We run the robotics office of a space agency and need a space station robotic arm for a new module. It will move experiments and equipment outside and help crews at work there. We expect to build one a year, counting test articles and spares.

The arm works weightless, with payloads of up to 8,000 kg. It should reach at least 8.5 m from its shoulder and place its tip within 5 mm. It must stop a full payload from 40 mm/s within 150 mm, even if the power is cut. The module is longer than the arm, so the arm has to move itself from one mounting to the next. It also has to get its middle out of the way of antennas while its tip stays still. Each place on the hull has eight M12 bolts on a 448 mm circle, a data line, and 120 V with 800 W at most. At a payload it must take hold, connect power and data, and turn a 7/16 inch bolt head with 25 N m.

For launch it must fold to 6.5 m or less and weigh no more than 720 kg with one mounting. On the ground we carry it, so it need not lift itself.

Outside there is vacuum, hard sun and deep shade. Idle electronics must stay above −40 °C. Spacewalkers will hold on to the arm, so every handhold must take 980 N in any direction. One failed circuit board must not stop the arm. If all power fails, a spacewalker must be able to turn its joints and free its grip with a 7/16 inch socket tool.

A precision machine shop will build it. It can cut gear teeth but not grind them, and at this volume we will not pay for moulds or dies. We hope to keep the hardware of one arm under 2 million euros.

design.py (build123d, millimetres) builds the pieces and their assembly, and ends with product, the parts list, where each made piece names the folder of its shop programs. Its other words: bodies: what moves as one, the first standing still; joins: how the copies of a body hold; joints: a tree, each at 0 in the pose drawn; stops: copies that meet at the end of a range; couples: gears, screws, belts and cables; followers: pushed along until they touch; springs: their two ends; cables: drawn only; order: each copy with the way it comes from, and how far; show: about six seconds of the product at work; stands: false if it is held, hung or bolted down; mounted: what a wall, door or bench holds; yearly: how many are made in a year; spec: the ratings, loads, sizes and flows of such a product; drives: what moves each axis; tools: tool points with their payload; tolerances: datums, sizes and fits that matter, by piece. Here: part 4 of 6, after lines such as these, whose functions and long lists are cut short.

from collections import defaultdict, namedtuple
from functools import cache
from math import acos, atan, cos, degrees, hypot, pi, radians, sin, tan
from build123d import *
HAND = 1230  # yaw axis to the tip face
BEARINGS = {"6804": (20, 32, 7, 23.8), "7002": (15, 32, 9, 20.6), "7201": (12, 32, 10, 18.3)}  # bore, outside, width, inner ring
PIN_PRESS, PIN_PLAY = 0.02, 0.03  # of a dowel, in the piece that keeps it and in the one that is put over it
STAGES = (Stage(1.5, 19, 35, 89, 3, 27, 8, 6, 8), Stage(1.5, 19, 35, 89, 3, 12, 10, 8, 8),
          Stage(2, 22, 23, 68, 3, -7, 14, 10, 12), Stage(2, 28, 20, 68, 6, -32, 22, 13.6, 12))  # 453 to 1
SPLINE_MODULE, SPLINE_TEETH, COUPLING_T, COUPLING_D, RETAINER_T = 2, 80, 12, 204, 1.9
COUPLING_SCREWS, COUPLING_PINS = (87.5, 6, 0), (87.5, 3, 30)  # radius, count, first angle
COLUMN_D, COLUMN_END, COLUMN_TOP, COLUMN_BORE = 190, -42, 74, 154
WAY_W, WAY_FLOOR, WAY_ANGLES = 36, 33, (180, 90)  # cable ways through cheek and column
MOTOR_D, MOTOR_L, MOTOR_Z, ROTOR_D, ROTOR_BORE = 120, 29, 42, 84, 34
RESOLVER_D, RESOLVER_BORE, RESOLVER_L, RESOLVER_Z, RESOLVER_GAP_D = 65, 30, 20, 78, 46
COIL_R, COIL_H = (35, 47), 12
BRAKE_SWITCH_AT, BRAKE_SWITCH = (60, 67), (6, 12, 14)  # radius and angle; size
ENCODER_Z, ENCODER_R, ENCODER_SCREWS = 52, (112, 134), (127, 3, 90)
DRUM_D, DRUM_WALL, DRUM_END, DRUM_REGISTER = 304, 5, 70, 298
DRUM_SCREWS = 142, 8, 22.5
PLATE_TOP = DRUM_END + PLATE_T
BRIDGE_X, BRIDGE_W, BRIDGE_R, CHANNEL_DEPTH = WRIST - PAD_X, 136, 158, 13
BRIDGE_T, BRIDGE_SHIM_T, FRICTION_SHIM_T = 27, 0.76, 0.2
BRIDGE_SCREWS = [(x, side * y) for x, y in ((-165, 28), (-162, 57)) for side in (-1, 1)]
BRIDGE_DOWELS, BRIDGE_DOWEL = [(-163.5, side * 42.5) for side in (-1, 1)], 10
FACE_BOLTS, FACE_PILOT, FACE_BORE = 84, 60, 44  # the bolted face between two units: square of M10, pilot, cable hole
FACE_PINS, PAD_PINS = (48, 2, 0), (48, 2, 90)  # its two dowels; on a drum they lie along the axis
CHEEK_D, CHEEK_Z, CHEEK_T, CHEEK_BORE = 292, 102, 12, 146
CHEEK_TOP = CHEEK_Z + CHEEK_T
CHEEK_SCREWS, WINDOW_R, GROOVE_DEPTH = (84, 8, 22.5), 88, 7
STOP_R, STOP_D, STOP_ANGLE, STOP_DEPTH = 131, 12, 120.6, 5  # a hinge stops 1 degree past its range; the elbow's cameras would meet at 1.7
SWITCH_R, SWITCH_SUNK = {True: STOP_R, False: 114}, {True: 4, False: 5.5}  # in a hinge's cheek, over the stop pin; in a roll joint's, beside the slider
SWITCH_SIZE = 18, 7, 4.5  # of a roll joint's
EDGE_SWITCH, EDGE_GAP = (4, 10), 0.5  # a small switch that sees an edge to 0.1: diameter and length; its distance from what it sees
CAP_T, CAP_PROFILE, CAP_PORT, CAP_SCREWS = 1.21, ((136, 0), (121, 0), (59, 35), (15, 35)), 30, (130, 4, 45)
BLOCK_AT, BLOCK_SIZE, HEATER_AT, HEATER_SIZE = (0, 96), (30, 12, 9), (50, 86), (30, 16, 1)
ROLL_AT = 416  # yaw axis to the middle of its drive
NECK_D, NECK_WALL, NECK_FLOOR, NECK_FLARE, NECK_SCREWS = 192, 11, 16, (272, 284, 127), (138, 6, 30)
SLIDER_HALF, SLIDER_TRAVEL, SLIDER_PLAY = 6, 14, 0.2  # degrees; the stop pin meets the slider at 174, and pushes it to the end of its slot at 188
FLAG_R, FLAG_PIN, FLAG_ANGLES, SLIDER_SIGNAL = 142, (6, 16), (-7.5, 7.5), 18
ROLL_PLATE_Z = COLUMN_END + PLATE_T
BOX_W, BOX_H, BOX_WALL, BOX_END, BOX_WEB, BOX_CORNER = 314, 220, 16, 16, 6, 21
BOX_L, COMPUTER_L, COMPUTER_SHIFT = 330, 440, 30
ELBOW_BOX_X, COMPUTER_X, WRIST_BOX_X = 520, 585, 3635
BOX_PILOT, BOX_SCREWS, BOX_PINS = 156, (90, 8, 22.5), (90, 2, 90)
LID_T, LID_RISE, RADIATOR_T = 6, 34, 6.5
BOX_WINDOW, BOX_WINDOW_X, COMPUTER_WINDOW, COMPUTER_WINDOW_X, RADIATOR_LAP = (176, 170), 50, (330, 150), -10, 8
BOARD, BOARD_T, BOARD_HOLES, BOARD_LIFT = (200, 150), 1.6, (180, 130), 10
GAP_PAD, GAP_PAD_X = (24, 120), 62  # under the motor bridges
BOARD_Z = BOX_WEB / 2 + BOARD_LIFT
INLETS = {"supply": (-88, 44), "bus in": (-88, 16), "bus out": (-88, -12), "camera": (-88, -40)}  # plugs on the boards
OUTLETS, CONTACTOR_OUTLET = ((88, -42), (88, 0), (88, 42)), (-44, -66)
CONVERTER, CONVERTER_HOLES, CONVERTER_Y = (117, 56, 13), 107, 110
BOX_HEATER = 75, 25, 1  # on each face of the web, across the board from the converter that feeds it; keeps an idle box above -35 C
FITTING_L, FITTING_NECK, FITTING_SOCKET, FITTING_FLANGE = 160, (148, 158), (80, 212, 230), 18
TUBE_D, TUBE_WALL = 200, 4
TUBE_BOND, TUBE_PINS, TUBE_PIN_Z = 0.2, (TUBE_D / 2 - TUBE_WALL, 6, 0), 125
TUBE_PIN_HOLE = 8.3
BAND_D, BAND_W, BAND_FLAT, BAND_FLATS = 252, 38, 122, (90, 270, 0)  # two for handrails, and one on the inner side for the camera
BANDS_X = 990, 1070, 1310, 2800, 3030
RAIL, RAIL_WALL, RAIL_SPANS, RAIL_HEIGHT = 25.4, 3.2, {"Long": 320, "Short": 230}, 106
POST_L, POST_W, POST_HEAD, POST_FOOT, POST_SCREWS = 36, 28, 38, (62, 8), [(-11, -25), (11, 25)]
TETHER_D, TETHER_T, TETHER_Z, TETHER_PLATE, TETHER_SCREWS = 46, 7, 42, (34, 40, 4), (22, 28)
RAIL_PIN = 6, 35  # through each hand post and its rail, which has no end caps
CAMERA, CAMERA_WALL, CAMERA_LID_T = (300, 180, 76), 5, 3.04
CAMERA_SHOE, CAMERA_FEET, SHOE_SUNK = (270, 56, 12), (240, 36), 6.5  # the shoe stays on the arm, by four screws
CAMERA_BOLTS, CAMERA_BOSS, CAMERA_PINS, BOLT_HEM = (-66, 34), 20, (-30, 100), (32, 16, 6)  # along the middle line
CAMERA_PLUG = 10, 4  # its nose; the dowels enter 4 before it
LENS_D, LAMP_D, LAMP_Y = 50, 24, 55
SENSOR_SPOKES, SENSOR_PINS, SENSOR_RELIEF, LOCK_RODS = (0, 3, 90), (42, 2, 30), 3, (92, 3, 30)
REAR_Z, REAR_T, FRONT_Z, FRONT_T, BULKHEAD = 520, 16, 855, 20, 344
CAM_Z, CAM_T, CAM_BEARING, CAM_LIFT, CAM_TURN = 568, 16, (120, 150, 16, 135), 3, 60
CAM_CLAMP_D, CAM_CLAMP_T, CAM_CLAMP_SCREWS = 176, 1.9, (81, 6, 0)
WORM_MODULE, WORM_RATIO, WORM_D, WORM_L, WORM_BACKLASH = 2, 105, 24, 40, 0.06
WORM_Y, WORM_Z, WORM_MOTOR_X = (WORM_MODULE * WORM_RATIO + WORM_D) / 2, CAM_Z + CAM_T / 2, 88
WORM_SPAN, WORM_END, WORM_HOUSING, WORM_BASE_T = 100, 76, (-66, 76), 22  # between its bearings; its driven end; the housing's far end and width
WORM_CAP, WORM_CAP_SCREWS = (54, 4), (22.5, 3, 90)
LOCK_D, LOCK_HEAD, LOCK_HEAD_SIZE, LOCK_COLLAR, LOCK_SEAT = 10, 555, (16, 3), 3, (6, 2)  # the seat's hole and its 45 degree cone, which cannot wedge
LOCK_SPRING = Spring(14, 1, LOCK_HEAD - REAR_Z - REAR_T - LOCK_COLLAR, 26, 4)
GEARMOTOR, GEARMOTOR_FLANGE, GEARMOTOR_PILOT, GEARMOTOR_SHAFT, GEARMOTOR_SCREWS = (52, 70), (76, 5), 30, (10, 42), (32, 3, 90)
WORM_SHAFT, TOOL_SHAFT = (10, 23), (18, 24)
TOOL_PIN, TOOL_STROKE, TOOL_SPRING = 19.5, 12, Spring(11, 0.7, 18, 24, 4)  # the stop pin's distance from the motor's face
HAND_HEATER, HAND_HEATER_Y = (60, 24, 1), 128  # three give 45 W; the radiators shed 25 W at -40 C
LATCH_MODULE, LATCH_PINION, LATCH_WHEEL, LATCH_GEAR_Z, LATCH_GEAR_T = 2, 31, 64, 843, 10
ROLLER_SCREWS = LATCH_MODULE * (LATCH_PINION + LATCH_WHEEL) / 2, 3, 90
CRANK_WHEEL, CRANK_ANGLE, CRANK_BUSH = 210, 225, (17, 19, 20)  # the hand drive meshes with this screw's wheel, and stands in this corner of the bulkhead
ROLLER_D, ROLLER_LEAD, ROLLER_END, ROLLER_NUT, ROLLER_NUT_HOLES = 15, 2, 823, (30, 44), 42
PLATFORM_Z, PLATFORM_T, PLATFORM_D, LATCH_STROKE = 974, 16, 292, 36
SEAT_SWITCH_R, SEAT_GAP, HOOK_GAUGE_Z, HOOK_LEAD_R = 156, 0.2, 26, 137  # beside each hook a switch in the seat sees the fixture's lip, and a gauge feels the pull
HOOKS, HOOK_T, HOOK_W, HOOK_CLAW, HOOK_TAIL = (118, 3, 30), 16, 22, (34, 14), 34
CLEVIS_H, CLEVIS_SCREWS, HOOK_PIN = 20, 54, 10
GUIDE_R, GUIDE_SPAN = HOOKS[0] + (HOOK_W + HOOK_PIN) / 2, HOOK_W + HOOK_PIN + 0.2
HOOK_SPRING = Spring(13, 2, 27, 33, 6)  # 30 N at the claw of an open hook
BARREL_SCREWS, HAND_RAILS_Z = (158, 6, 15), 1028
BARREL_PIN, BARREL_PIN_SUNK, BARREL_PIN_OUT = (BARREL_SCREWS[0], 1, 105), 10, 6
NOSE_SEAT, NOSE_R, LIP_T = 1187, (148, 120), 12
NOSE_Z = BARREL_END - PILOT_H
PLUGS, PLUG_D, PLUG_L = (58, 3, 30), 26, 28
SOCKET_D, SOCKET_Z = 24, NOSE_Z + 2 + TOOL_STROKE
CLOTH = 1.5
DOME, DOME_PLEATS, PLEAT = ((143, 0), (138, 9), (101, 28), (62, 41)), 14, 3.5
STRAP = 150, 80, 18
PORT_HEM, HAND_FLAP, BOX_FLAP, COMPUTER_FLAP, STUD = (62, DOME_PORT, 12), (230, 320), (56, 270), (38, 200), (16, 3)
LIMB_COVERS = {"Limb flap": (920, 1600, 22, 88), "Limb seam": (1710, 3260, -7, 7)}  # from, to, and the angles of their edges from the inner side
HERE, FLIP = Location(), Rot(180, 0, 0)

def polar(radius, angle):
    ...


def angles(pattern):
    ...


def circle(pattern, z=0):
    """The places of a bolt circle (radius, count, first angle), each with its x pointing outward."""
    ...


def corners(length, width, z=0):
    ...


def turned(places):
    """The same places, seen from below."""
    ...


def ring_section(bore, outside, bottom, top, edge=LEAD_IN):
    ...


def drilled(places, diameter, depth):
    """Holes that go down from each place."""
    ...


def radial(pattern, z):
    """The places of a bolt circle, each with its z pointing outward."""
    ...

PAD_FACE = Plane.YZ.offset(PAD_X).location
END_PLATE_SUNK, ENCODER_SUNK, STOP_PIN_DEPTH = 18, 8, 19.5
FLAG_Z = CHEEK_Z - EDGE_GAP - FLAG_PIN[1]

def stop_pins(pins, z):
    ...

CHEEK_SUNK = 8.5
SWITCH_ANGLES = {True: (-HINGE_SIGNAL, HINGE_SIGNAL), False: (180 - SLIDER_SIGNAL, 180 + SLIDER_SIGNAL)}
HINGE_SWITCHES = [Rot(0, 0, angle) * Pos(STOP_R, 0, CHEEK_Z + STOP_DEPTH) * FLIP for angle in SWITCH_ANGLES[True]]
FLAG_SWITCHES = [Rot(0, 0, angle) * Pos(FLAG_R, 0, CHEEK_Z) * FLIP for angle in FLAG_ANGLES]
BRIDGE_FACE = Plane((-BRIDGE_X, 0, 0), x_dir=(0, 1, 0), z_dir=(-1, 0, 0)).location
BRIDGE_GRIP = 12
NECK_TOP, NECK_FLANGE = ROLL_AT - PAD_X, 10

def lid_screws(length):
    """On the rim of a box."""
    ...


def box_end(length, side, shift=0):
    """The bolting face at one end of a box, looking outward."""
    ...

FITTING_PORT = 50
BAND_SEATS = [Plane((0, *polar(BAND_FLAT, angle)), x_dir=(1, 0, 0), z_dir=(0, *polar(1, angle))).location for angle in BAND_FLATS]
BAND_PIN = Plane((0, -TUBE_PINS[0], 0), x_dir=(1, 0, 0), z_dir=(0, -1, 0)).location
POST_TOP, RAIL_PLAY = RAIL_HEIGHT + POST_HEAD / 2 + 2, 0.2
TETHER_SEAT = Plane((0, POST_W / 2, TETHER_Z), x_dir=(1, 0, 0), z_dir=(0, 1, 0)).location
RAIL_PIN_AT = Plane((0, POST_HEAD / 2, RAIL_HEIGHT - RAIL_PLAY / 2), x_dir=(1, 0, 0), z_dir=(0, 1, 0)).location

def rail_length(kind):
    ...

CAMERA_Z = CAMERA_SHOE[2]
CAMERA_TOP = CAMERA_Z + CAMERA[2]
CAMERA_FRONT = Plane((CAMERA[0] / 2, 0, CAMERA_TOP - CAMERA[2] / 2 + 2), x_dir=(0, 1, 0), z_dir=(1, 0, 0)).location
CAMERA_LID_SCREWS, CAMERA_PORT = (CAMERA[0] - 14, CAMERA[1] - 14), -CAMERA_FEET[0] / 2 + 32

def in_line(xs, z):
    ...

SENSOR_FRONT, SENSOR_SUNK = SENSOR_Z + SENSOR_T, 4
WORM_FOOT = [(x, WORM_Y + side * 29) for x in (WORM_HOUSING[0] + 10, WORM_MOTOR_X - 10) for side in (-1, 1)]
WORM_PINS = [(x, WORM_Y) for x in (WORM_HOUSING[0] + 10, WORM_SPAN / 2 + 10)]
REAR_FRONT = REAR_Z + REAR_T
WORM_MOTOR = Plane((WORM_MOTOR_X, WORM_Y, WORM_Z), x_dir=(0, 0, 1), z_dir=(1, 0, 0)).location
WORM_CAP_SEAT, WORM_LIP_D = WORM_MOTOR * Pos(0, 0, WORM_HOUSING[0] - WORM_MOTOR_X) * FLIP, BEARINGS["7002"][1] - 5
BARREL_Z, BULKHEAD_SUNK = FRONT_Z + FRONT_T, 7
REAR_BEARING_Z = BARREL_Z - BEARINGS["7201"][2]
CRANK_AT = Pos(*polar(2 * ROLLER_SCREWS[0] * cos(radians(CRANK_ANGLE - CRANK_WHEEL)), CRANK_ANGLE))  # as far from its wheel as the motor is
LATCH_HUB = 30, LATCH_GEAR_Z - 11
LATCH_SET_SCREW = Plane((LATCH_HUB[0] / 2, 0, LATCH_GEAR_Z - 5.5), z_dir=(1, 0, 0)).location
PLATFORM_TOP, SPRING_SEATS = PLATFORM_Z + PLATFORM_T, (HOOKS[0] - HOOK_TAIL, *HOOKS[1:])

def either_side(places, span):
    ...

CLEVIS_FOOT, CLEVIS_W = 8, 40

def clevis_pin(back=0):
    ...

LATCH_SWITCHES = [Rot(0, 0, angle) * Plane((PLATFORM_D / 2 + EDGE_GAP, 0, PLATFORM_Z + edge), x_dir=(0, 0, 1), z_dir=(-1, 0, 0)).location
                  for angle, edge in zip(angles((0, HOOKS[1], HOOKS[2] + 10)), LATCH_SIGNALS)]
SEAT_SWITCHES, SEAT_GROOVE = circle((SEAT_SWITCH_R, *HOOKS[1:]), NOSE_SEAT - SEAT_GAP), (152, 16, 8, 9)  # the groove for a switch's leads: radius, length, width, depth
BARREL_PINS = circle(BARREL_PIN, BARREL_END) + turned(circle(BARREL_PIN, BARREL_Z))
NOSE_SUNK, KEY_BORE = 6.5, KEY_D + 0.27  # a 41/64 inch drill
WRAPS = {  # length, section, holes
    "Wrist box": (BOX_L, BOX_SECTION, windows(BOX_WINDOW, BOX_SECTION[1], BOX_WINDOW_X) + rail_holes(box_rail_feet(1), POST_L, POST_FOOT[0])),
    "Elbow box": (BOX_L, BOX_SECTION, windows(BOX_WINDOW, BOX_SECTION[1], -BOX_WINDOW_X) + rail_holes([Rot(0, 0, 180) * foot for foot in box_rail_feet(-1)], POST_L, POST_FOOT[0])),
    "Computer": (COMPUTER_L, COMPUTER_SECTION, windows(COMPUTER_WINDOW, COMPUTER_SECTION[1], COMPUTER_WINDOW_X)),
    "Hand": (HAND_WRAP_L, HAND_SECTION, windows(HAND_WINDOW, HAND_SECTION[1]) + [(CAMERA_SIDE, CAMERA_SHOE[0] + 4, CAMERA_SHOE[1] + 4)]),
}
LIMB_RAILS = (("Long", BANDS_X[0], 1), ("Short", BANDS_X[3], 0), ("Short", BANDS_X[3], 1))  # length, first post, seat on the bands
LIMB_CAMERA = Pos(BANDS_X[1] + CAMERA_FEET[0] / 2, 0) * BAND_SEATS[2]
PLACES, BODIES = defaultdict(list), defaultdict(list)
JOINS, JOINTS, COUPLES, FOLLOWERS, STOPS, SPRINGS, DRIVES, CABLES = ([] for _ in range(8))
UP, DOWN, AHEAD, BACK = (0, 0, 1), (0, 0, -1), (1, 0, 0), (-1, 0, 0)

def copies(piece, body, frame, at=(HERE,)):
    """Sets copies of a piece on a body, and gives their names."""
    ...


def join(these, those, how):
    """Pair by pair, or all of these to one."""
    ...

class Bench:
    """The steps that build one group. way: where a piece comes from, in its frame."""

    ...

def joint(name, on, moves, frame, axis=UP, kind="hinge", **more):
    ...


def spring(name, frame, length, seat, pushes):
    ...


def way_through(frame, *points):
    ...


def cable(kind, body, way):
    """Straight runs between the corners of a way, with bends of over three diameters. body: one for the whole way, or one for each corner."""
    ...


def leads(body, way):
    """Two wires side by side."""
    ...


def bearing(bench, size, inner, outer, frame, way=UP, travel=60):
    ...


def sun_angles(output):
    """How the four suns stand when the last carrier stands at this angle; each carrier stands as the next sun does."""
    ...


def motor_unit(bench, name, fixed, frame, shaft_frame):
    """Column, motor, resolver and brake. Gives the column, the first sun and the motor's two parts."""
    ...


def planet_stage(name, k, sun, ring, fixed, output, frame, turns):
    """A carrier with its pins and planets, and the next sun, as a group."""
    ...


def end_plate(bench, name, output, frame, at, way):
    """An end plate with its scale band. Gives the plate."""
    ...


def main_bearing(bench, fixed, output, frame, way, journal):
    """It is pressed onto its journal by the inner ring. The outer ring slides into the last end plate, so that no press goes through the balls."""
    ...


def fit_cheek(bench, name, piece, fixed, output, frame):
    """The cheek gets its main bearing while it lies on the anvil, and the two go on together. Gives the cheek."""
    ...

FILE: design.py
def cheek_wiring(bench, fixed, frame, cheek, hinge):
    """The connector block on the cheek, and its leads to motor, resolver, brake, encoder, heater and limit switches."""
    (x, y), (length, width, height), top = BLOCK_AT, BLOCK_SIZE, CHEEK_TOP
    join(bench.fit("Connector block", fixed, frame * Pos(x, y, top)), cheek, "glue")
    join(bench.fit("Heater", fixed, frame * Pos(*HEATER_AT, top) * Rot(0, 0, -30)), cheek, "glue")
    switches, floor = SWITCH_ANGLES[hinge], top - SWITCH_SUNK[hinge]
    seats = HINGE_SWITCHES if hinge else [Rot(0, 0, angle) * Pos(SWITCH_R[hinge], 0, floor) for angle in switches]
    join(bench.fit("Hinge switch" if hinge else "Limit switch", fixed, frame, at=seats), cheek, "glue")
    z, front, slot = top + height / 2, y - width / 2, WINDOW_R - 7
    paths = [[(-6, front, z), (-6, slot, z), (-6, slot, MOTOR_Z + 20), (0, 74, MOTOR_Z + 12), (0, MOTOR_D / 2, MOTOR_Z + 12)],
             [(4, front, z + 3), (4, slot, z + 3), (0, slot, RESOLVER_Z + RESOLVER_L / 2), (0, RESOLVER_D / 2, RESOLVER_Z + RESOLVER_L / 2)],
             [(0, front, z), (0, COIL_R[1], z)],
             [(13, front, z + 2), (*polar(WINDOW_R - 12, BRAKE_SWITCH_AT[1]), z + 2), (*polar(BRAKE_SWITCH_AT[0] + BRAKE_SWITCH[0] / 2, BRAKE_SWITCH_AT[1]), z + 2)],
             [(9, front, z), (9, slot, z), (9, slot, ENCODER_Z + 8), (9, COLUMN_D / 2, ENCODER_Z + 8)],
             [(length / 2, y - 3, z - 2), (length / 2 + 10, y - 3, z - 2), (HEATER_AT[0] - 8, HEATER_AT[1] + 4, top + 1)]]
    for angle in switches:
        arc = [(*polar(WINDOW_R + 12, a), z + 2) for a in range(60, int(angle) + 7, -30)] if angle < 90 else [(*polar(WINDOW_R + 6, a), z) for a in range(112, int(angle) - 7, 24)]
        start = (length / 2, y + 2, z + 2) if angle < 90 else (-length / 2, y - 4, z)
        end = SWITCH_R[hinge] - (EDGE_SWITCH if hinge else SWITCH_SIZE)[0] / 2
        dip = end - (14 if hinge else 4)  # a hinge's leads pass under the cap's flange
        paths.append([start, *arc, (*polar(dip - 10, angle), z - 1), (*polar(dip, angle), floor + 2), (*polar(end, angle), floor + 2)])
    if not hinge:
        join(bench.fit("Edge switch", fixed, frame, at=FLAG_SWITCHES), cheek, "glue")
        for angle in FLAG_ANGLES:
            arc = [(*polar(WINDOW_R + 6, a), z + 4) for a in (60, 30)]
            paths.append([(length / 2, y - 1, z + 4), *arc, (*polar(WINDOW_R + 4, angle), z + 4), (*polar(WINDOW_R + 20, angle), floor + 2), (*polar(FLAG_R - EDGE_SWITCH[0] / 2, angle), floor + 2)])
    for path in paths:
        leads(fixed, way_through(frame, *path))


def face_pins(bench, body, face, pattern, part):
    """The two dowels of a bolted face."""
    join(bench.fit("Dowel 8x16", body, face, travel=20, at=circle(pattern, -8)), part, "press")


def drive(name, fixed, output, frame, turn, limits, parent, hinge=True, pins=(0,)):
    """One joint as a group, a hinge without its lower cheek. fixed: the body of column and cheeks; output: that of the drum, turned by turn; pins: the angles of its stop pins."""
    bench, out, turns = Bench(name), frame * Rot(0, 0, turn), sun_angles(turn)
    column, sun, motor = motor_unit(bench, name, fixed, frame, frame * Rot(0, 0, turns[0]))
    coils, guide = bench.unit(("Ribbon coils", "Ribbon guide"), (fixed, output), frame, travel=180)
    reader, disc = copies("Encoder reader", fixed, frame), copies("Encoder disc", output, out)
    bench.put(reader + disc, frame, UP, 115)
    join(coils + reader, column, "glue")
    drum = bench.fit("Hinge drum" if hinge else "Roll drum", output, out, travel=240)
    join(guide, drum, "glue")
    if hinge:
        face_pins(bench, output, out * PAD_FACE, PAD_PINS, drum)
    plate = end_plate(bench, f"{name} upper plate", output, out, HERE, UP)
    bench.screws(6, 25, output, out, circle(DRUM_SCREWS, PLATE_TOP - END_PLATE_SUNK))
    bench.screws(4, 30, output, out, circle(ENCODER_SCREWS, PLATE_TOP - ENCODER_SUNK))
    stops = stop_pins(pins, PLATE_TOP - STOP_PIN_DEPTH + (0 if hinge else 1))
    stop = bench.fit(f"Dowel {STOP_D}x{28 if hinge else 22}", output, out, at=stops)
    join(stop, plate, "press")
    if not hinge:
        join(bench.fit("Dowel {}x{}".format(*FLAG_PIN), output, out * Pos(-FLAG_R, 0, FLAG_Z)), plate, "press")
    cheek = fit_cheek(bench, f"{name} upper cheek", "Cheek" if hinge else "Roll cheek", fixed, output, frame)
    bench.screws(8, 50, fixed, frame, circle(CHEEK_SCREWS, CHEEK_TOP - CHEEK_SUNK))
    cheek_wiring(bench, fixed, frame, cheek, hinge)
    if not hinge:
        slider = bench.fit("Stop slider", f"{name} stop", frame)
        joint(f"{name} stop", fixed, f"{name} stop", frame * Pos(0, 0, CHEEK_Z), range=[-SLIDER_TRAVEL, SLIDER_TRAVEL])
        FOLLOWERS.append({"joint": f"{name} stop", "between": slider + stop, "pushed": True})
        STOPS.extend({"joint": f"{name} stop", "at": side * SLIDER_TRAVEL, "between": slider + cheek} for side in (-1, 1))
    for k in range(len(STAGES)):
        if k % 2 == 0:
            ring = bench.fit("Output ring" if k else "Input ring", fixed, frame, DOWN, 120)
        if k == 3:
            if not hinge:
                lower = Pos(0, 0, ROLL_PLATE_Z + DRUM_END) * FLIP
                end_plate(bench, f"{name} lower plate", output, out, lower, DOWN)
                main_bearing(bench, fixed, output, frame * lower, UP, column)
                bench.fit("Roll output", output, out, DOWN)
            join(bench.fit("Dowel 6x20", fixed, frame, DOWN, at=circle(COUPLING_PINS, COLUMN_END - 10)), column, "press")
            bench.fit("Coupling", fixed, frame, DOWN)
            bench.fit("Ring retainer", fixed, frame * Pos(0, 0, COLUMN_END - COUPLING_T - RETAINER_T), DOWN)
            bench.screws(6, 25, fixed, frame, turned(circle(COUPLING_SCREWS, COLUMN_END - COUPLING_T - RETAINER_T)))
        group, sun = planet_stage(name, k, sun, ring, fixed, output, frame, turns)
        bench.take(group, frame, DOWN, 120)
    if hinge:
        plate = end_plate(bench, f"{name} lower plate", output, out, FLIP, DOWN)
        bench.screws(6, 25, output, out * FLIP, circle(DRUM_SCREWS, PLATE_TOP - END_PLATE_SUNK))
        join(bench.fit(f"Dowel {STOP_D}x28", output, out * FLIP, at=stops), plate, "press")
    else:
        bench.fit("Force sensor", output, out * Pos(0, 0, ROLL_AT) * FLIP)
        bench.screws(6, 90, output, out * Pos(0, 0, ROLL_AT) * FLIP, circle(DRUM_SCREWS, SENSOR_FRONT - SENSOR_SUNK))
    on_fixed = parent == fixed
    joint(name, parent, output if on_fixed else fixed, frame, UP if on_fixed else DOWN, range=limits)
    # On 30 V, through 453 to 1 at 90%: 590 N m at stall, 350 N m up to 1.9 degrees a second, and 215 N m at the full 2.9.
    DRIVES.append({"joint": name, "by": motor[0] + motor[1], "rated": 350, "peak": 550, "speed": 2.9, "brake": True})
    return bench, cheek


def bridge(bench, body, frame):
    part = bench.fit("Bridge", body, frame, AHEAD)
    bench.screws(10, 30, body, frame * BRIDGE_FACE, turned(corners(FACE_BOLTS, FACE_BOLTS, -BRIDGE_GRIP)))
    return part


def close_hinge(bench, name, body, output, frame, part, cheek):
    """The drive's own cheek, and then the lower one, is shimmed, pinned and screwed to the bridge, and gets its cap and blanket."""
    for end, shim, z in ((frame, "Friction shim", CHEEK_Z - FRICTION_SHIM_T), (frame * FLIP, "Bridge shim", -CHEEK_Z)):
        if end is not frame:
            cheek = fit_cheek(bench, f"{name} lower cheek", "Cheek", body, output, end)
        bench.fit(shim, body, frame * Pos(0, 0, z), (0, 1, 0), BRIDGE_W + 20)
        join(bench.fit(f"Dowel {BRIDGE_DOWEL}x24", body, end, at=[Pos(*at, CHEEK_TOP - 24) for at in BRIDGE_DOWELS]), part, "press")
        bench.screws(10, 30, body, end, [Pos(*at, CHEEK_TOP) for at in BRIDGE_SCREWS])
        bench.fit("Cap", body, end * Pos(0, 0, CHEEK_TOP))
        bench.screws(4, 8, body, end, circle(CAP_SCREWS, CHEEK_TOP + CAP_T), "Button screw")
        dome = bench.fit("Port dome" if end is frame else "Dome", body, end * Pos(0, 0, CHEEK_TOP))
        join(dome, cheek, "glue")  # hook-and-loop tape
        if end is frame:
            join(bench.fit("Port hem", body, end * Pos(0, 0, CHEEK_TOP + DOME[-1][1])), dome, "sew")


LANES = {"power": -12, "data": -6, "roll": 0, "yaw": 6, "own": 12}  # of the cables, side by side in a joint's ways


def into_hinge(frame, lane):
    """Up the bridge's channel and along the cheek: to the ribbon coils, or, for the joint's own loom, to its connector block."""
    y, channel, groove = LANES[lane], CHANNEL_DEPTH / 2 - BRIDGE_X, CHEEK_TOP - GROOVE_DEPTH / 2
    start = [(-BRIDGE_X - 27, y, 0), (channel, y, 0), (channel, y, groove)]
    if lane == "own":
        z = CHEEK_TOP + BLOCK_SIZE[2] / 2
        return way_through(frame, *start, (-112, y, groove), (-92, y, z), (-78, 60, z), (-42, 92, z), (-BLOCK_SIZE[0] / 2, BLOCK_AT[1] + 2, z))
    return way_through(frame, *start, (8 - WINDOW_R, y, groove), *down_to_coils(y))


def down_to_coils(y):
    return (6 - WINDOW_R, y, WAY_FLOOR + 4), (-COLUMN_D / 2, y, WAY_FLOOR + 4)


def into_roll(frame, lane):
    """Through the neck, past the bevel gear of the hand drive."""
    y, floor = LANES[lane], NECK_TOP - NECK_FLOOR - 14
    if lane == "own":
        z = CHEEK_TOP + BLOCK_SIZE[2] / 2
        return way_through(frame, (0, y, NECK_TOP + 30), (0, y, floor), (-52, 46, floor - 20), (-56, 50, 146), (-50, 88, z), (-BLOCK_SIZE[0] / 2, BLOCK_AT[1] + 2, z))
    return way_through(frame, (0, y, NECK_TOP + 30), (0, y, floor), (10 - WINDOW_R, y, floor - 20), *down_to_coils(y))


def plug_in(board, at, height=30):
    """Down onto a plug of a board."""
    return way_through(board, (*at, BOARD_T + height), (*at, BOARD_T))


def terminal(converter, x, y=0, height=24):
    return way_through(converter, (x, y, CONVERTER[2] + height), (x, y, CONVERTER[2]))


def fit_converter(bench, body, frame):
    bench.fit("Converter", body, frame, travel=120)
    bench.screws(4, 10, body, frame, [Pos(x * CONVERTER_HOLES / 2, 0, 5) for x in (-1, 1)])


def fit_box_heater(bench, body, converter, case):
    """Its leads lie on the web, under the board, and end on the converter's 30 V terminals."""
    x, y, gap, z = -5, -2 * CONVERTER_Y, -CONVERTER[1] / 2 - 3.5, BOX_HEATER[2]
    join(bench.fit("Box heater", body, converter * Pos(0, y), travel=120), case, "glue")
    leads(body, terminal(converter, x, -14, 10)[::-1] + way_through(converter, (x, gap, CONVERTER[2] + 10), (x, gap, z), (x, y + BOX_HEATER[1] / 2, z)))


def box(name, piece, board, body, frame, length):
    """A box with a main and a spare board, each with its own converter and heater. Gives the group, and the frames of the main board and of its converter."""
    group, faces = Bench(name), (frame, frame * FLIP)
    case = group.fit(piece, body, frame)
    boards, converters = [face * Pos(0, 0, BOARD_Z) for face in faces], [face * Pos(0, CONVERTER_Y, BOX_WEB / 2) for face in faces]
    for one, converter in zip(boards, converters):
        fit_box_heater(group, body, converter, case)
        if board == "Drive board":
            join(group.fit("Gap pad", body, one * Pos(GAP_PAD_X, 0, -BOARD_LIFT), travel=120), case, "glue")
        group.fit(board, body, one, travel=120)
        group.screws(4, 10, body, one, corners(*BOARD_HOLES, BOARD_T))
        fit_converter(group, body, converter)
        leads(body, terminal(converter, -10, -14)[::-1] + plug_in(one, INLETS["supply"], 27))
        leads(body, terminal(converter, 10, -14, 30)[::-1] + plug_in(one, (INLETS["supply"][0], INLETS["supply"][1] + 3), 33))  # to its remote switch
    gap = length / 2 - BOX_END - 16
    cable("power", body, terminal(converters[0], -30, 14, 36)[::-1] + way_through(frame, (-gap, 62, 52), (-gap, 62, -52)) + terminal(converters[1], -30, 14, 36))
    plugs = [at for use, at in INLETS.items() if use != "supply"] + list(OUTLETS if board == "Drive board" else OUTLETS[1:2])
    for k, (x, y) in enumerate(plugs):  # each loom forks at the main board's plug; the spare board has wires of its own in it
        end, height = gap if x > 0 else -gap, 16 + 5 * (k % 3)
        cable("loom", body, plug_in(boards[0], (x, y + 4), 18)[::-1] + way_through(frame, (end, y + 4, BOARD_Z + 20), (end, y + 4, -BOARD_Z - height)) + plug_in(boards[1], (x, y), height))
    return group, boards[0], converters[0]


def bolt_box(bench, body, frame, length, side, shift=0):
    """From inside, through the open top and bottom."""
    end = box_end(length, side, shift)
    for up in (1, -1):
        places = [place for place in turned(circle(BOX_SCREWS, -BOX_END)) if up * (end * place).position.Z > 0]
        bench.lead(copies("Screw M8x30", body, frame * end, places), frame, (-side * 32, 0, 0), (0, 0, up * BOX_H))


def close_box(bench, kind, body, frame, wrap_frame):
    """Lids, radiators and blanket. Gives the blanket."""
    length, lid, x, rise = (COMPUTER_L, "Computer", COMPUTER_WINDOW_X, LID_T) if kind == "Computer" else (BOX_L, "Box", BOX_WINDOW_X, LID_RISE)
    tops, radiators = [face * Pos(x, 0, BOX_H / 2 + LID_T + rise) for face in (frame, frame * FLIP)], []
    for face, top in zip((frame, frame * FLIP), tops):
        cover = bench.fit(f"{lid} lid", body, face * Pos(0, 0, BOX_H / 2))
        bench.screws(5, 16, body, face, [Pos(*at, BOX_H / 2 + LID_T) for at in lid_screws(length)])
        radiators += bench.fit(f"{lid} radiator", body, top)
        join(radiators[-1:], cover, "glue")
    blanket, (half_w, half_h, _) = cover_box(bench, kind, lid, body, wrap_frame, radiators, tops), WRAPS[kind][1]
    for face in (frame, frame * FLIP) if lid == "Box" else ():
        join(bench.fit("Box flap", body, face * Pos((BOX_FLAP[0] - length) / 2 + 4, 0, half_h)), blanket, "sew")
    if lid == "Computer":
        x = (length - COMPUTER_FLAP[0]) / 2 - 2
        for at in (Pos(x, 0, half_h), FLIP * Pos(x, 0, half_h), Plane((-x, -half_w, 0), x_dir=(1, 0, 0), z_dir=(0, -1, 0)).location):
            join(bench.fit("Computer flap", body, frame * at), blanket, "sew")
    join(bench.fit("Blanket stud", body, wrap_frame * Plane((length / 2 - 40, -half_w, -half_h / 2), z_dir=(0, -1, 0)).location), blanket, "glue")
    return blanket


def cover_box(bench, kind, hem, body, frame, radiators, tops):
    blanket = bench.wrap(f"{kind} blanket", body, frame)
    join(radiators, blanket, "glue")  # hook-and-loop tape round the window
    for top in tops:
        join(bench.fit(f"{hem} window hem", body, top * Pos(0, 0, RADIATOR_T + CLOTH)), blanket, "sew")
    return blanket


def handrail(bench, kind, post, body, feet):
    """Two posts, and the rail that is pushed through them."""
    frame = feet[0] * Pos(RAIL_SPANS[kind] / 2, 0, RAIL_HEIGHT)
    group = Bench(f"handrail {sum(len(PLACES[k + ' rail']) for k in RAIL_SPANS) + 1}")
    rail = group.fit(f"{kind} rail", body, frame * Pos(0, 0, -RAIL_PLAY / 2))
    for foot, way in zip(feet, (BACK, AHEAD)):
        part = group.fit(post, body, foot, way)
        if post == "Hand post":
            join(group.fit("Dowel {}x{}".format(*RAIL_PIN), body, foot * RAIL_PIN_AT, at=[Pos(0, 0, -(POST_HEAD + RAIL_PIN[1]) / 2)]), part, "press")
        group.screws(6, 8, body, foot, [Pos(0, 0, RAIL_HEIGHT + (RAIL - RAIL_PLAY) / 2 + 8)], "Set screw")
    for side in (-1, 1) if post != "Hand post" else ():
        join(group.fit("Rail cap", body, frame * Plane((side * rail_length(kind) / 2, 0, -RAIL_PLAY / 2), x_dir=(0, 1, 0), z_dir=(side, 0, 0)).location, travel=20), rail, "glue")
    bench.take(group, frame)
    bench.screws(6, 20, body, HERE, [foot * Pos(*at, POST_FOOT[1]) for foot in feet for at in POST_SCREWS], travel=POST_TOP + 20)
    if post != "Hand post":
        seats = [foot * TETHER_SEAT for foot in feet]
        bench.put(copies("Tether eye", body, HERE, seats), seats[0])
        bench.screws(4, 12, body, HERE, [seat * place for seat in seats for place in corners(*TETHER_SCREWS, TETHER_PLATE[2])])


def camera_unit(body, frame):
    """A camera with its lights, wired and closed on the bench."""
    unit, front, lid_top = Bench(f"camera {len(PLACES['Camera case']) + 1}"), frame * CAMERA_FRONT, CAMERA_TOP + CAMERA_LID_T
    case = unit.fit("Camera case", body, frame)
    join(unit.fit("Camera plug", body, frame * Pos(CAMERA_PORT, 0, CAMERA_Z)), case, "glue")
    join(unit.fit("Camera module", body, front, travel=90), case, "glue")
    join(unit.fit("Lamp", body, front, at=[Pos(side * LAMP_Y, 0) for side in (-1, 1)]), case, "glue")
    for side in (-1, 1):
        leads(body, way_through(front, (side * LAMP_Y, 0, -40), (side * LAMP_Y, 0, -100), (side * 12, 0, -100), (side * 12, 0, -80)))
    z = CAMERA_FRONT.position.Z - 10
    cable("data", body, way_through(frame, (CAMERA[0] / 2 - 80, 18, z), (CAMERA_PORT + 14, 18, z), (CAMERA_PORT, 0, z), (CAMERA_PORT, 0, CAMERA_Z + 3 * CAMERA_PLUG[1])))
    lid = unit.fit("Camera lid", body, frame * Pos(0, 0, CAMERA_TOP))
    unit.screws(4, 10, body, frame, corners(*CAMERA_LID_SCREWS, lid_top), "Button screw")
    rear = Plane((-CAMERA[0] / 2, 0, CAMERA_Z + (CAMERA[2] + CAMERA_LID_T) / 2), x_dir=(0, 1, 0), z_dir=(-1, 0, 0)).location
    join(unit.fit("Camera hood", body, frame * rear, travel=20), case, "glue")  # hook-and-loop tape, here and under the straps
    join(unit.fit("Strap", body, frame, at=in_line((STRAP[2] + 24 - CAMERA[0] / 2, CAMERA[0] / 2 - 2), lid_top)), lid, "glue")
    join(unit.fit("Bolt hem", body, frame, at=in_line(CAMERA_BOLTS, lid_top)), lid, "glue")
    return unit


def camera(bench, body, frame):
    """The shoe, and the unit on it. Gives the start of the cable, under the shoe's socket."""
    base = Bench(f"camera shoe {len(PLACES['Camera shoe']) + 1}")
    shoe = base.fit("Camera shoe", body, frame)
    join(base.fit("Dowel 6x20", body, frame, at=in_line(CAMERA_PINS, 0)), shoe, "press")
    join(base.fit("Camera socket", body, frame * Pos(CAMERA_PORT, 0, CAMERA_Z)), shoe, "glue")
    bench.take(base, frame)
    bench.screws(6, 16, body, frame, corners(*CAMERA_FEET, CAMERA_Z - SHOE_SUNK))
    bench.take(camera_unit(body, frame), frame)
    bench.screws(8, 90, body, frame, in_line(CAMERA_BOLTS, CAMERA_TOP + CAMERA_LID_T))
    return way_through(frame, (CAMERA_PORT, 0, CAMERA_Z - 2 * CAMERA_PLUG[1]))


def along_x(x, side=1):
    """A turned piece on the limb's axis, with its z toward +x or -x."""
    return Plane((x, 0, 0), x_dir=(0, 1, 0), z_dir=(side, 0, 0)).location


WRIST_BOX_START = WRIST_BOX_X - BOX_L / 2
TUBES = {"Upper": COMPUTER_X + COMPUTER_L / 2, "Fore": ELBOW_BOX_X + BOX_L / 2}  # where each limb starts


def tube_length(kind):
    return WRIST_BOX_START - TUBES[kind] - 2 * FITTING_SOCKET[0]


@cache
def make_limb_tube(kind):
    """It comes from its winder with the holes for the pins: six wide ones for each fitting, and a close one for each band."""
    length, first = tube_length(kind), TUBE_PIN_Z - FITTING_SOCKET[0]
    ends = radial(TUBE_PINS, first) + radial(TUBE_PINS, length - first)
    bands = [radial((TUBE_PINS[0], 1, 180), x - TUBES[kind] - FITTING_SOCKET[0])[0] for x in BANDS_X]
    with BuildPart() as tube:
        revolve(ring_section(TUBE_D - 2 * TUBE_WALL, TUBE_D, 0, length, 0.3), Axis.Z)
        for holes, diameter in ((ends, TUBE_PIN_HOLE), (bands, 8 + PIN_PLAY)):
            drilled([hole * Pos(0, 0, TUBE_WALL + 1) for hole in holes], diameter, TUBE_WALL + 2)
    return tube.part


def limb(kind, body, frame):
    """Tube, bands, fittings, blankets, handrails and camera. Gives the group, its two sleeves and the camera's cable way."""
    group, start = Bench(f"{kind.lower()} limb"), TUBES[kind]
    tube = group.fit(f"{kind} limb tube", body, frame * along_x(start + FITTING_SOCKET[0]))
    bands = []
    for x in sorted(BANDS_X, reverse=True):
        bands.insert(0, group.fit("Limb band", body, frame * Pos(x, 0), BACK, x - start)[0])
    ends = [frame * along_x(x, side) for x, side in ((start, 1), (WRIST_BOX_START, -1))]
    fittings = [group.fit("Limb fitting", body, end, DOWN, 100)[0] for end in ends]
    join(bands + fittings, tube, "glue")
    join(group.put(copies("Dowel 8x28", body, frame, [Pos(x, 0) * BAND_PIN for x in BANDS_X]), frame * BAND_PIN), bands, "press")
    for end, fitting in zip(ends, fittings):
        face_pins(group, body, end * FLIP, BOX_PINS, [fitting])
        pins = [group.fit("Dowel 8x10", body, end * pin, travel=20)[0] for pin in radial(TUBE_PINS, TUBE_PIN_Z)]
        join(pins, [fitting], "press")
        join(pins, tube, "glue")
    join(group.fit("Cable bush", body, frame * Plane((start + FITTING_PORT, FITTING_NECK[0] / 2, 0), z_dir=(0, 1, 0)).location), fittings[:1], "glue")
    sleeves = [group.wrap(f"{which} limb blanket", body, frame)[0] for which in ("Inner", "Outer")]
    join(sleeves, [bands[0], bands[-1]], "tie")
    join(sleeves[:1], sleeves[1:], "sew")
    for (cover, (_, _, first, last)), sleeve in zip(LIMB_COVERS.items(), sleeves):
        join(group.fit(cover, body, frame * Rot((first + last) / 2, 0, 0), (0, 1, 0)), [sleeve], "sew")
    for length, x, seat in LIMB_RAILS:
        handrail(group, length, "Rail post", body, [frame * Pos(x + span, 0) * BAND_SEATS[seat] for span in (0, RAIL_SPANS[length])])
    under, port = (BAND_D + TUBE_D) / 4, start + FITTING_PORT
    lead = camera(group, body, frame * LIMB_CAMERA) + way_through(
        frame, *[(x, *polar(under, angle)) for x, angle in ((BANDS_X[1] + 32, 0), (BANDS_X[1] + 56, 10), (BANDS_X[1] + 46, 25), (start + FITTING_L + 6, 25))],
        (start + FITTING_SOCKET[0] + 20, *polar(121, 25)), (port, 121, 0), (port, 50, 0))
    return group, sleeves, lead


def gearmotor(bench, name, body, frame, piece="Gearmotor", travel=70):
    """One of the end effector's three motors; its shaft is a body of its own."""
    case, shaft = bench.unit((piece, f"{piece} shaft"), (body, name), frame, travel=travel)
    bench.screws(4, 12, body, frame, circle(GEARMOTOR_SCREWS, GEARMOTOR_FLANGE[1]))
    return case + shaft

def worm_drive(name, body, frame):
    """The worm's housing with its bearings and motor. Gives the group, the worm and the motor's two parts."""
    group, spindle, at = Bench(f"{name} drive"), Bench(name), frame * WORM_MOTOR * Pos(0, 0, -WORM_MOTOR_X)
    group.fit("Worm bracket", body, frame)
    worm = spindle.fit("Worm", name, at)
    for end in (at, at * FLIP):
        join(bearing(spindle, "Worm bearing", name, body, end * Pos(0, 0, WORM_SPAN / 2))[0], worm, "press")
    group.take(spindle, at, DOWN, 160)
    group.fit("Worm cap", body, frame * WORM_CAP_SEAT)
    group.screws(4, 12, body, frame * WORM_CAP_SEAT, circle(WORM_CAP_SCREWS, WORM_CAP[1]))
    return group, worm, gearmotor(group, name, body, frame * WORM_MOTOR)


def sensor_lock(name, body, frame):
    """The rear bulkhead with the worm, the cam wheel and the three cone rods."""
    group, cam, worm = Bench(f"{name} lock"), f"{name} lock", f"{name} lock worm"
    bulkhead = group.fit("Rear bulkhead", body, frame)
    group.fit("Bush shim", body, frame, at=circle(LOCK_RODS, REAR_FRONT))
    join(group.fit("Lock bush", body, frame, at=circle(LOCK_RODS)), bulkhead, "press")
    seats = circle(LOCK_RODS, REAR_FRONT + LOCK_COLLAR)
    springs = group.fit("Lock spring", body, frame, at=seats)
    rods, shoes = ([copies(piece, f"{name} lock rod {k + 1}", frame * at)[0] for k, at in enumerate(circle(LOCK_RODS))] for piece in ("Lock rod", "Lock shoe"))
    group.put(rods, frame, UP, 70)
    join(group.put(shoes, frame), rods, "glue")
    group.fit("Cam spacer", body, frame)
    cam_group = Bench(f"{name} cam")
    wheel = cam_group.fit("Cam wheel", cam, frame * Pos(0, 0, CAM_Z))
    bearing(cam_group, "Cam bearing", body, cam, frame * Pos(0, 0, CAM_Z))
    cam_group.fit("Cam clamp", cam, frame * Pos(0, 0, CAM_Z + CAM_T))
    cam_group.screws(4, 10, cam, frame, circle(CAM_CLAMP_SCREWS, CAM_Z + CAM_T + CAM_CLAMP_T))
    group.take(cam_group, frame)
    group.fit("Cam hub", body, frame)
    for k, (one, seat) in enumerate(zip(springs, seats)):
        rod = f"{name} lock rod {k + 1}"
        spring(one, frame * seat, LOCK_SPRING.fitted, body, rod)
        joint(rod, body, rod, frame * seat, DOWN, "slide", range=[0, CAM_LIFT])
        FOLLOWERS.append({"joint": rod, "between": [shoes[k]] + wheel, "toward": -1})
    drive_group, screw, motor = worm_drive(worm, body, frame)
    group.take(drive_group, frame, (0, 1, 0))
    bracket = [f"Worm bracket-{len(PLACES['Worm bracket'])}"]
    join(group.fit("Dowel 6x20", body, frame, DOWN, at=[Pos(*at, REAR_FRONT - 10) for at in WORM_PINS]), bracket, "press")
    group.screws(6, 30, body, frame, turned([Pos(*foot, REAR_Z) for foot in WORM_FOOT]))
    joint(cam, body, cam, frame * Pos(0, 0, WORM_Z), range=[0, CAM_TURN])
    joint(worm, body, worm, frame * WORM_MOTOR)
    COUPLES.append({"follows": worm, "drive": cam, "ratio": WORM_RATIO, "between": screw + wheel})
    DRIVES.append({"joint": cam, "by": motor, "rated": 120, "peak": 240, "speed": 3})  # through the worm, at 30%
    return group


HOOK_GAUGE = Plane((HOOK_W / 2, 0, HOOK_GAUGE_Z), x_dir=(0, 0, 1), z_dir=(1, 0, 0)).location


def latch(name, body, frame):
    """The front half of an end effector: nose, socket tool, hooks, platform, roller screws, barrel, bulkhead and gears."""
    group, platform, tool, motor = Bench(f"{name} latch"), f"{name} latch", f"{name} tool", f"{name} latch motor"
    nose = group.fit("Nose", body, frame)
    join(group.fit("Plug", body, frame, at=circle(PLUGS, HAND - 2)), nose, "glue")
    join(group.fit("Edge switch", body, frame, DOWN, at=SEAT_SWITCHES), nose, "glue")
    back = frame * Pos(0, 0, NOSE_Z) * FLIP
    tool_group = Bench(f"{name} socket tool")
    parts = tool_group.unit(("Tool gearmotor", "Tool gearmotor shaft"), (body, tool), back * Rot(0, 0, 180))
    head, seat = f"{name} socket", frame * Pos(0, 0, NOSE_Z + TOOL_SHAFT[1])
    spring(tool_group.fit("Tool spring", tool, seat)[0], seat, TOOL_SPRING.fitted, tool, head)
    socket = tool_group.fit("Tool socket", head, frame)
    pin = tool_group.fit(f"Dowel 4x{SOCKET_D}", tool, frame * radial((-SOCKET_D / 2, 1, 0), NOSE_Z + TOOL_PIN)[0])
    join(pin, parts[1], "glue")  # with retaining compound: it bears only the spring, and no press may go through the gearhead
    group.take(tool_group, frame, DOWN, 80)
    group.screws(4, 12, body, frame, turned(circle(GEARMOTOR_SCREWS, NOSE_Z - GEARMOTOR_FLANGE[1])))
    joint(tool, body, tool, back)
    joint(head, tool, head, seat, DOWN, "slide", range=[0, TOOL_STROKE])
    STOPS.extend({"joint": head, "at": at, "between": socket + pin} for at in (0, TOOL_STROKE))
    DRIVES.append({"joint": tool, "by": parts[0] + parts[1], "rated": 30, "peak": 45, "speed": 60})
    guides, blocks, carriage, hooks = [], [], Bench(f"{name} platform"), []
    guide_seats = turned(circle((GUIDE_R, *HOOKS[1:]), NOSE_Z))
    for k, at in enumerate(guide_seats):
        guide = Bench(f"{name} guide {k + 1}")
        blocks += guide.fit("Hook guide", body, frame * at)
        guides += guide.fit("Dowel 10x40", body, frame * at * clevis_pin())
        join(guides[-1:], blocks[-1:], "press")
        group.take(guide, frame, DOWN)
        group.screws(6, 20, body, frame * at, either_side([Pos(0, 0, CLEVIS_FOOT)], CLEVIS_SCREWS))
    carriage.fit("Platform", platform, frame)
    for k, (at, seat) in enumerate(zip(circle(HOOKS, PLATFORM_TOP), circle(SPRING_SEATS, PLATFORM_TOP - 6))):
        hook, pivot = f"{name} hook {k + 1}", frame * at * Pos(0, 0, CLEVIS_H)
        one = Bench(hook)
        block = one.fit("Clevis", platform, frame * at)
        hooks += one.fit("Hook", hook, pivot)
        join(one.fit("Dowel 10x40", platform, frame * at * clevis_pin()), block, "press")
        join(one.fit("Strain gauge", hook, pivot * HOOK_GAUGE, travel=20), hooks[-1:], "glue")
        spring(carriage.fit("Hook spring", platform, frame * seat)[0], frame * seat, HOOK_SPRING.fitted, platform, hook)
        group.lead(group.built(one), pivot, (-25, 0, 0), (0, 0, -260))
        join(group.fit("Dowel 10x40", body, frame * guide_seats[k] * clevis_pin(GUIDE_SPAN), travel=45), blocks[k:k + 1], "press")
        joint(hook, platform, hook, pivot, (0, -1, 0), range=[0, 8])
        FOLLOWERS.append({"joint": hook, "between": [hooks[-1], guides[k]], "toward": -1})
    spindles = [f"{name} screw {k + 1}" for k in range(ROLLER_SCREWS[1])]
    seats, screws = circle(ROLLER_SCREWS), []
    in_mesh = [at * Rot(0, 0, (angle * LATCH_PINION + 180) / LATCH_WHEEL) for at, angle in zip(seats, angles(ROLLER_SCREWS))]
    for spindle, at, meshed in zip(spindles, seats, in_mesh):
        screws += copies("Roller screw", spindle, frame * meshed)
        nut = copies("Roller nut", platform, frame * at * Pos(0, 0, PLATFORM_TOP) * FLIP)  # the hooks' pull bears on its flange
        carriage.put(screws[-1:] + nut, frame, UP, 220)
        carriage.screws(5, 20, platform, frame * at, either_side([Pos(0, 0, PLATFORM_TOP + 8)], ROLLER_NUT_HOLES))
        inner, outer = bearing(group, "Screw bearing", spindle, body, frame * at * Pos(0, 0, NOSE_Z), DOWN)
        join(inner + outer, screws[-1:] + nose, "press")
        joint(spindle, body, spindle, frame * at * Pos(0, 0, REAR_BEARING_Z))
        COUPLES.append({"follows": spindle, "drive": platform, "ratio": -360 / ROLLER_LEAD, "between": screws[-1:] + nut, "unit": True})
    group.take(carriage, frame, DOWN, 200)
    group.screws(8, 30, platform, frame, turned(either_side(circle(HOOKS, PLATFORM_Z), CLEVIS_SCREWS)))
    shell = Bench(f"{name} barrel")
    barrel = shell.fit("Barrel", body, frame)
    for at in BARREL_PINS:
        join(shell.fit("Dowel 6x16", body, frame * at * Pos(0, 0, -BARREL_PIN_SUNK), travel=20), barrel, "press")
    for at in LATCH_SWITCHES:
        join(shell.fit("Edge switch", body, frame * at, travel=20), barrel, "glue")
    group.take(shell, frame, DOWN, 380)
    group.screws(6, 16, body, frame, circle(BARREL_SCREWS, NOSE_SEAT - NOSE_SUNK))
    wall = Bench(f"{name} front bulkhead")
    bulkhead = wall.fit("Front bulkhead", body, frame)
    join(wall.fit("Hand heater", body, frame * Pos(0, HAND_HEATER_Y, BARREL_Z)), bulkhead, "glue")
    for spindle, screw, at in zip(spindles, screws, seats):
        inner, outer = bearing(group, "Screw bearing", spindle, body, frame * at * Pos(0, 0, REAR_BEARING_Z), DOWN)
        join(inner + outer, [screw] + bulkhead, "press")
    parts = gearmotor(wall, motor, body, frame * Pos(0, 0, BARREL_Z), "Latch gearmotor")
    group.take(wall, frame, DOWN, 160)
    group.screws(6, 25, body, frame, turned(circle(BARREL_SCREWS, FRONT_Z + BULKHEAD_SUNK)))
    crank, mate = f"{name} hand drive", angles(ROLLER_SCREWS).index(CRANK_WHEEL)
    crank_frame = frame * CRANK_AT * Rot(0, 0, 2 * (CRANK_ANGLE - CRANK_WHEEL + 90) * (1 + LATCH_WHEEL / LATCH_PINION))
    join(group.fit("Crank bush", body, frame * CRANK_AT * Pos(0, 0, LATCH_GEAR_Z + LATCH_GEAR_T + 0.2), DOWN), bulkhead, "press")
    group.fit("Latch crank", crank, crank_frame)
    pinions, wheels = [], []
    for shaft, at in ((motor, frame), (crank, crank_frame)):
        pinions += group.fit("Latch pinion", shaft, at, DOWN)
        group.screws(6, 8, shaft, at, [LATCH_SET_SCREW * Pos(0, 0, GEARMOTOR_SHAFT[0] / 2 + 7 - LATCH_HUB[0] / 2)], "Set screw", 12)
    for spindle, at in zip(spindles, in_mesh):
        wheels += group.fit("Latch wheel", spindle, frame * at, DOWN)
        group.screws(6, 8, spindle, frame * at, [LATCH_SET_SCREW * Pos(0, 0, BEARINGS["7201"][0] / 2 + 7 - LATCH_HUB[0] / 2)], "Set screw")
        group.fit("Thin nut M12x1", spindle, frame * at * Pos(0, 0, LATCH_HUB[1] - 6), DOWN)
    joint(platform, body, platform, frame * Pos(0, 0, PLATFORM_Z), UP, "slide", range=[0, LATCH_STROKE])
    joint(motor, body, motor, frame * Pos(0, 0, BARREL_Z))
    joint(crank, body, crank, crank_frame * Pos(0, 0, REAR_BEARING_Z))
    for shaft, pinion, k in zip((motor, crank), pinions, (-1, mate)):
        COUPLES.append({"follows": shaft, "drive": spindles[k], "ratio": -LATCH_WHEEL / LATCH_PINION, "between": [pinion, wheels[k]]})
    # 4.6 N m give it through 64 to 31 and the 2 mm lead at 80%, and the bridges' 2 A limit, 5 N m, gives 26 kN, which is 8.7 kN on each hook and each screw's bearing.
    DRIVES.append({"joint": platform, "by": parts, "rated": 24000, "peak": 26000, "speed": 1, "brake": True})
    return group, barrel, bulkhead
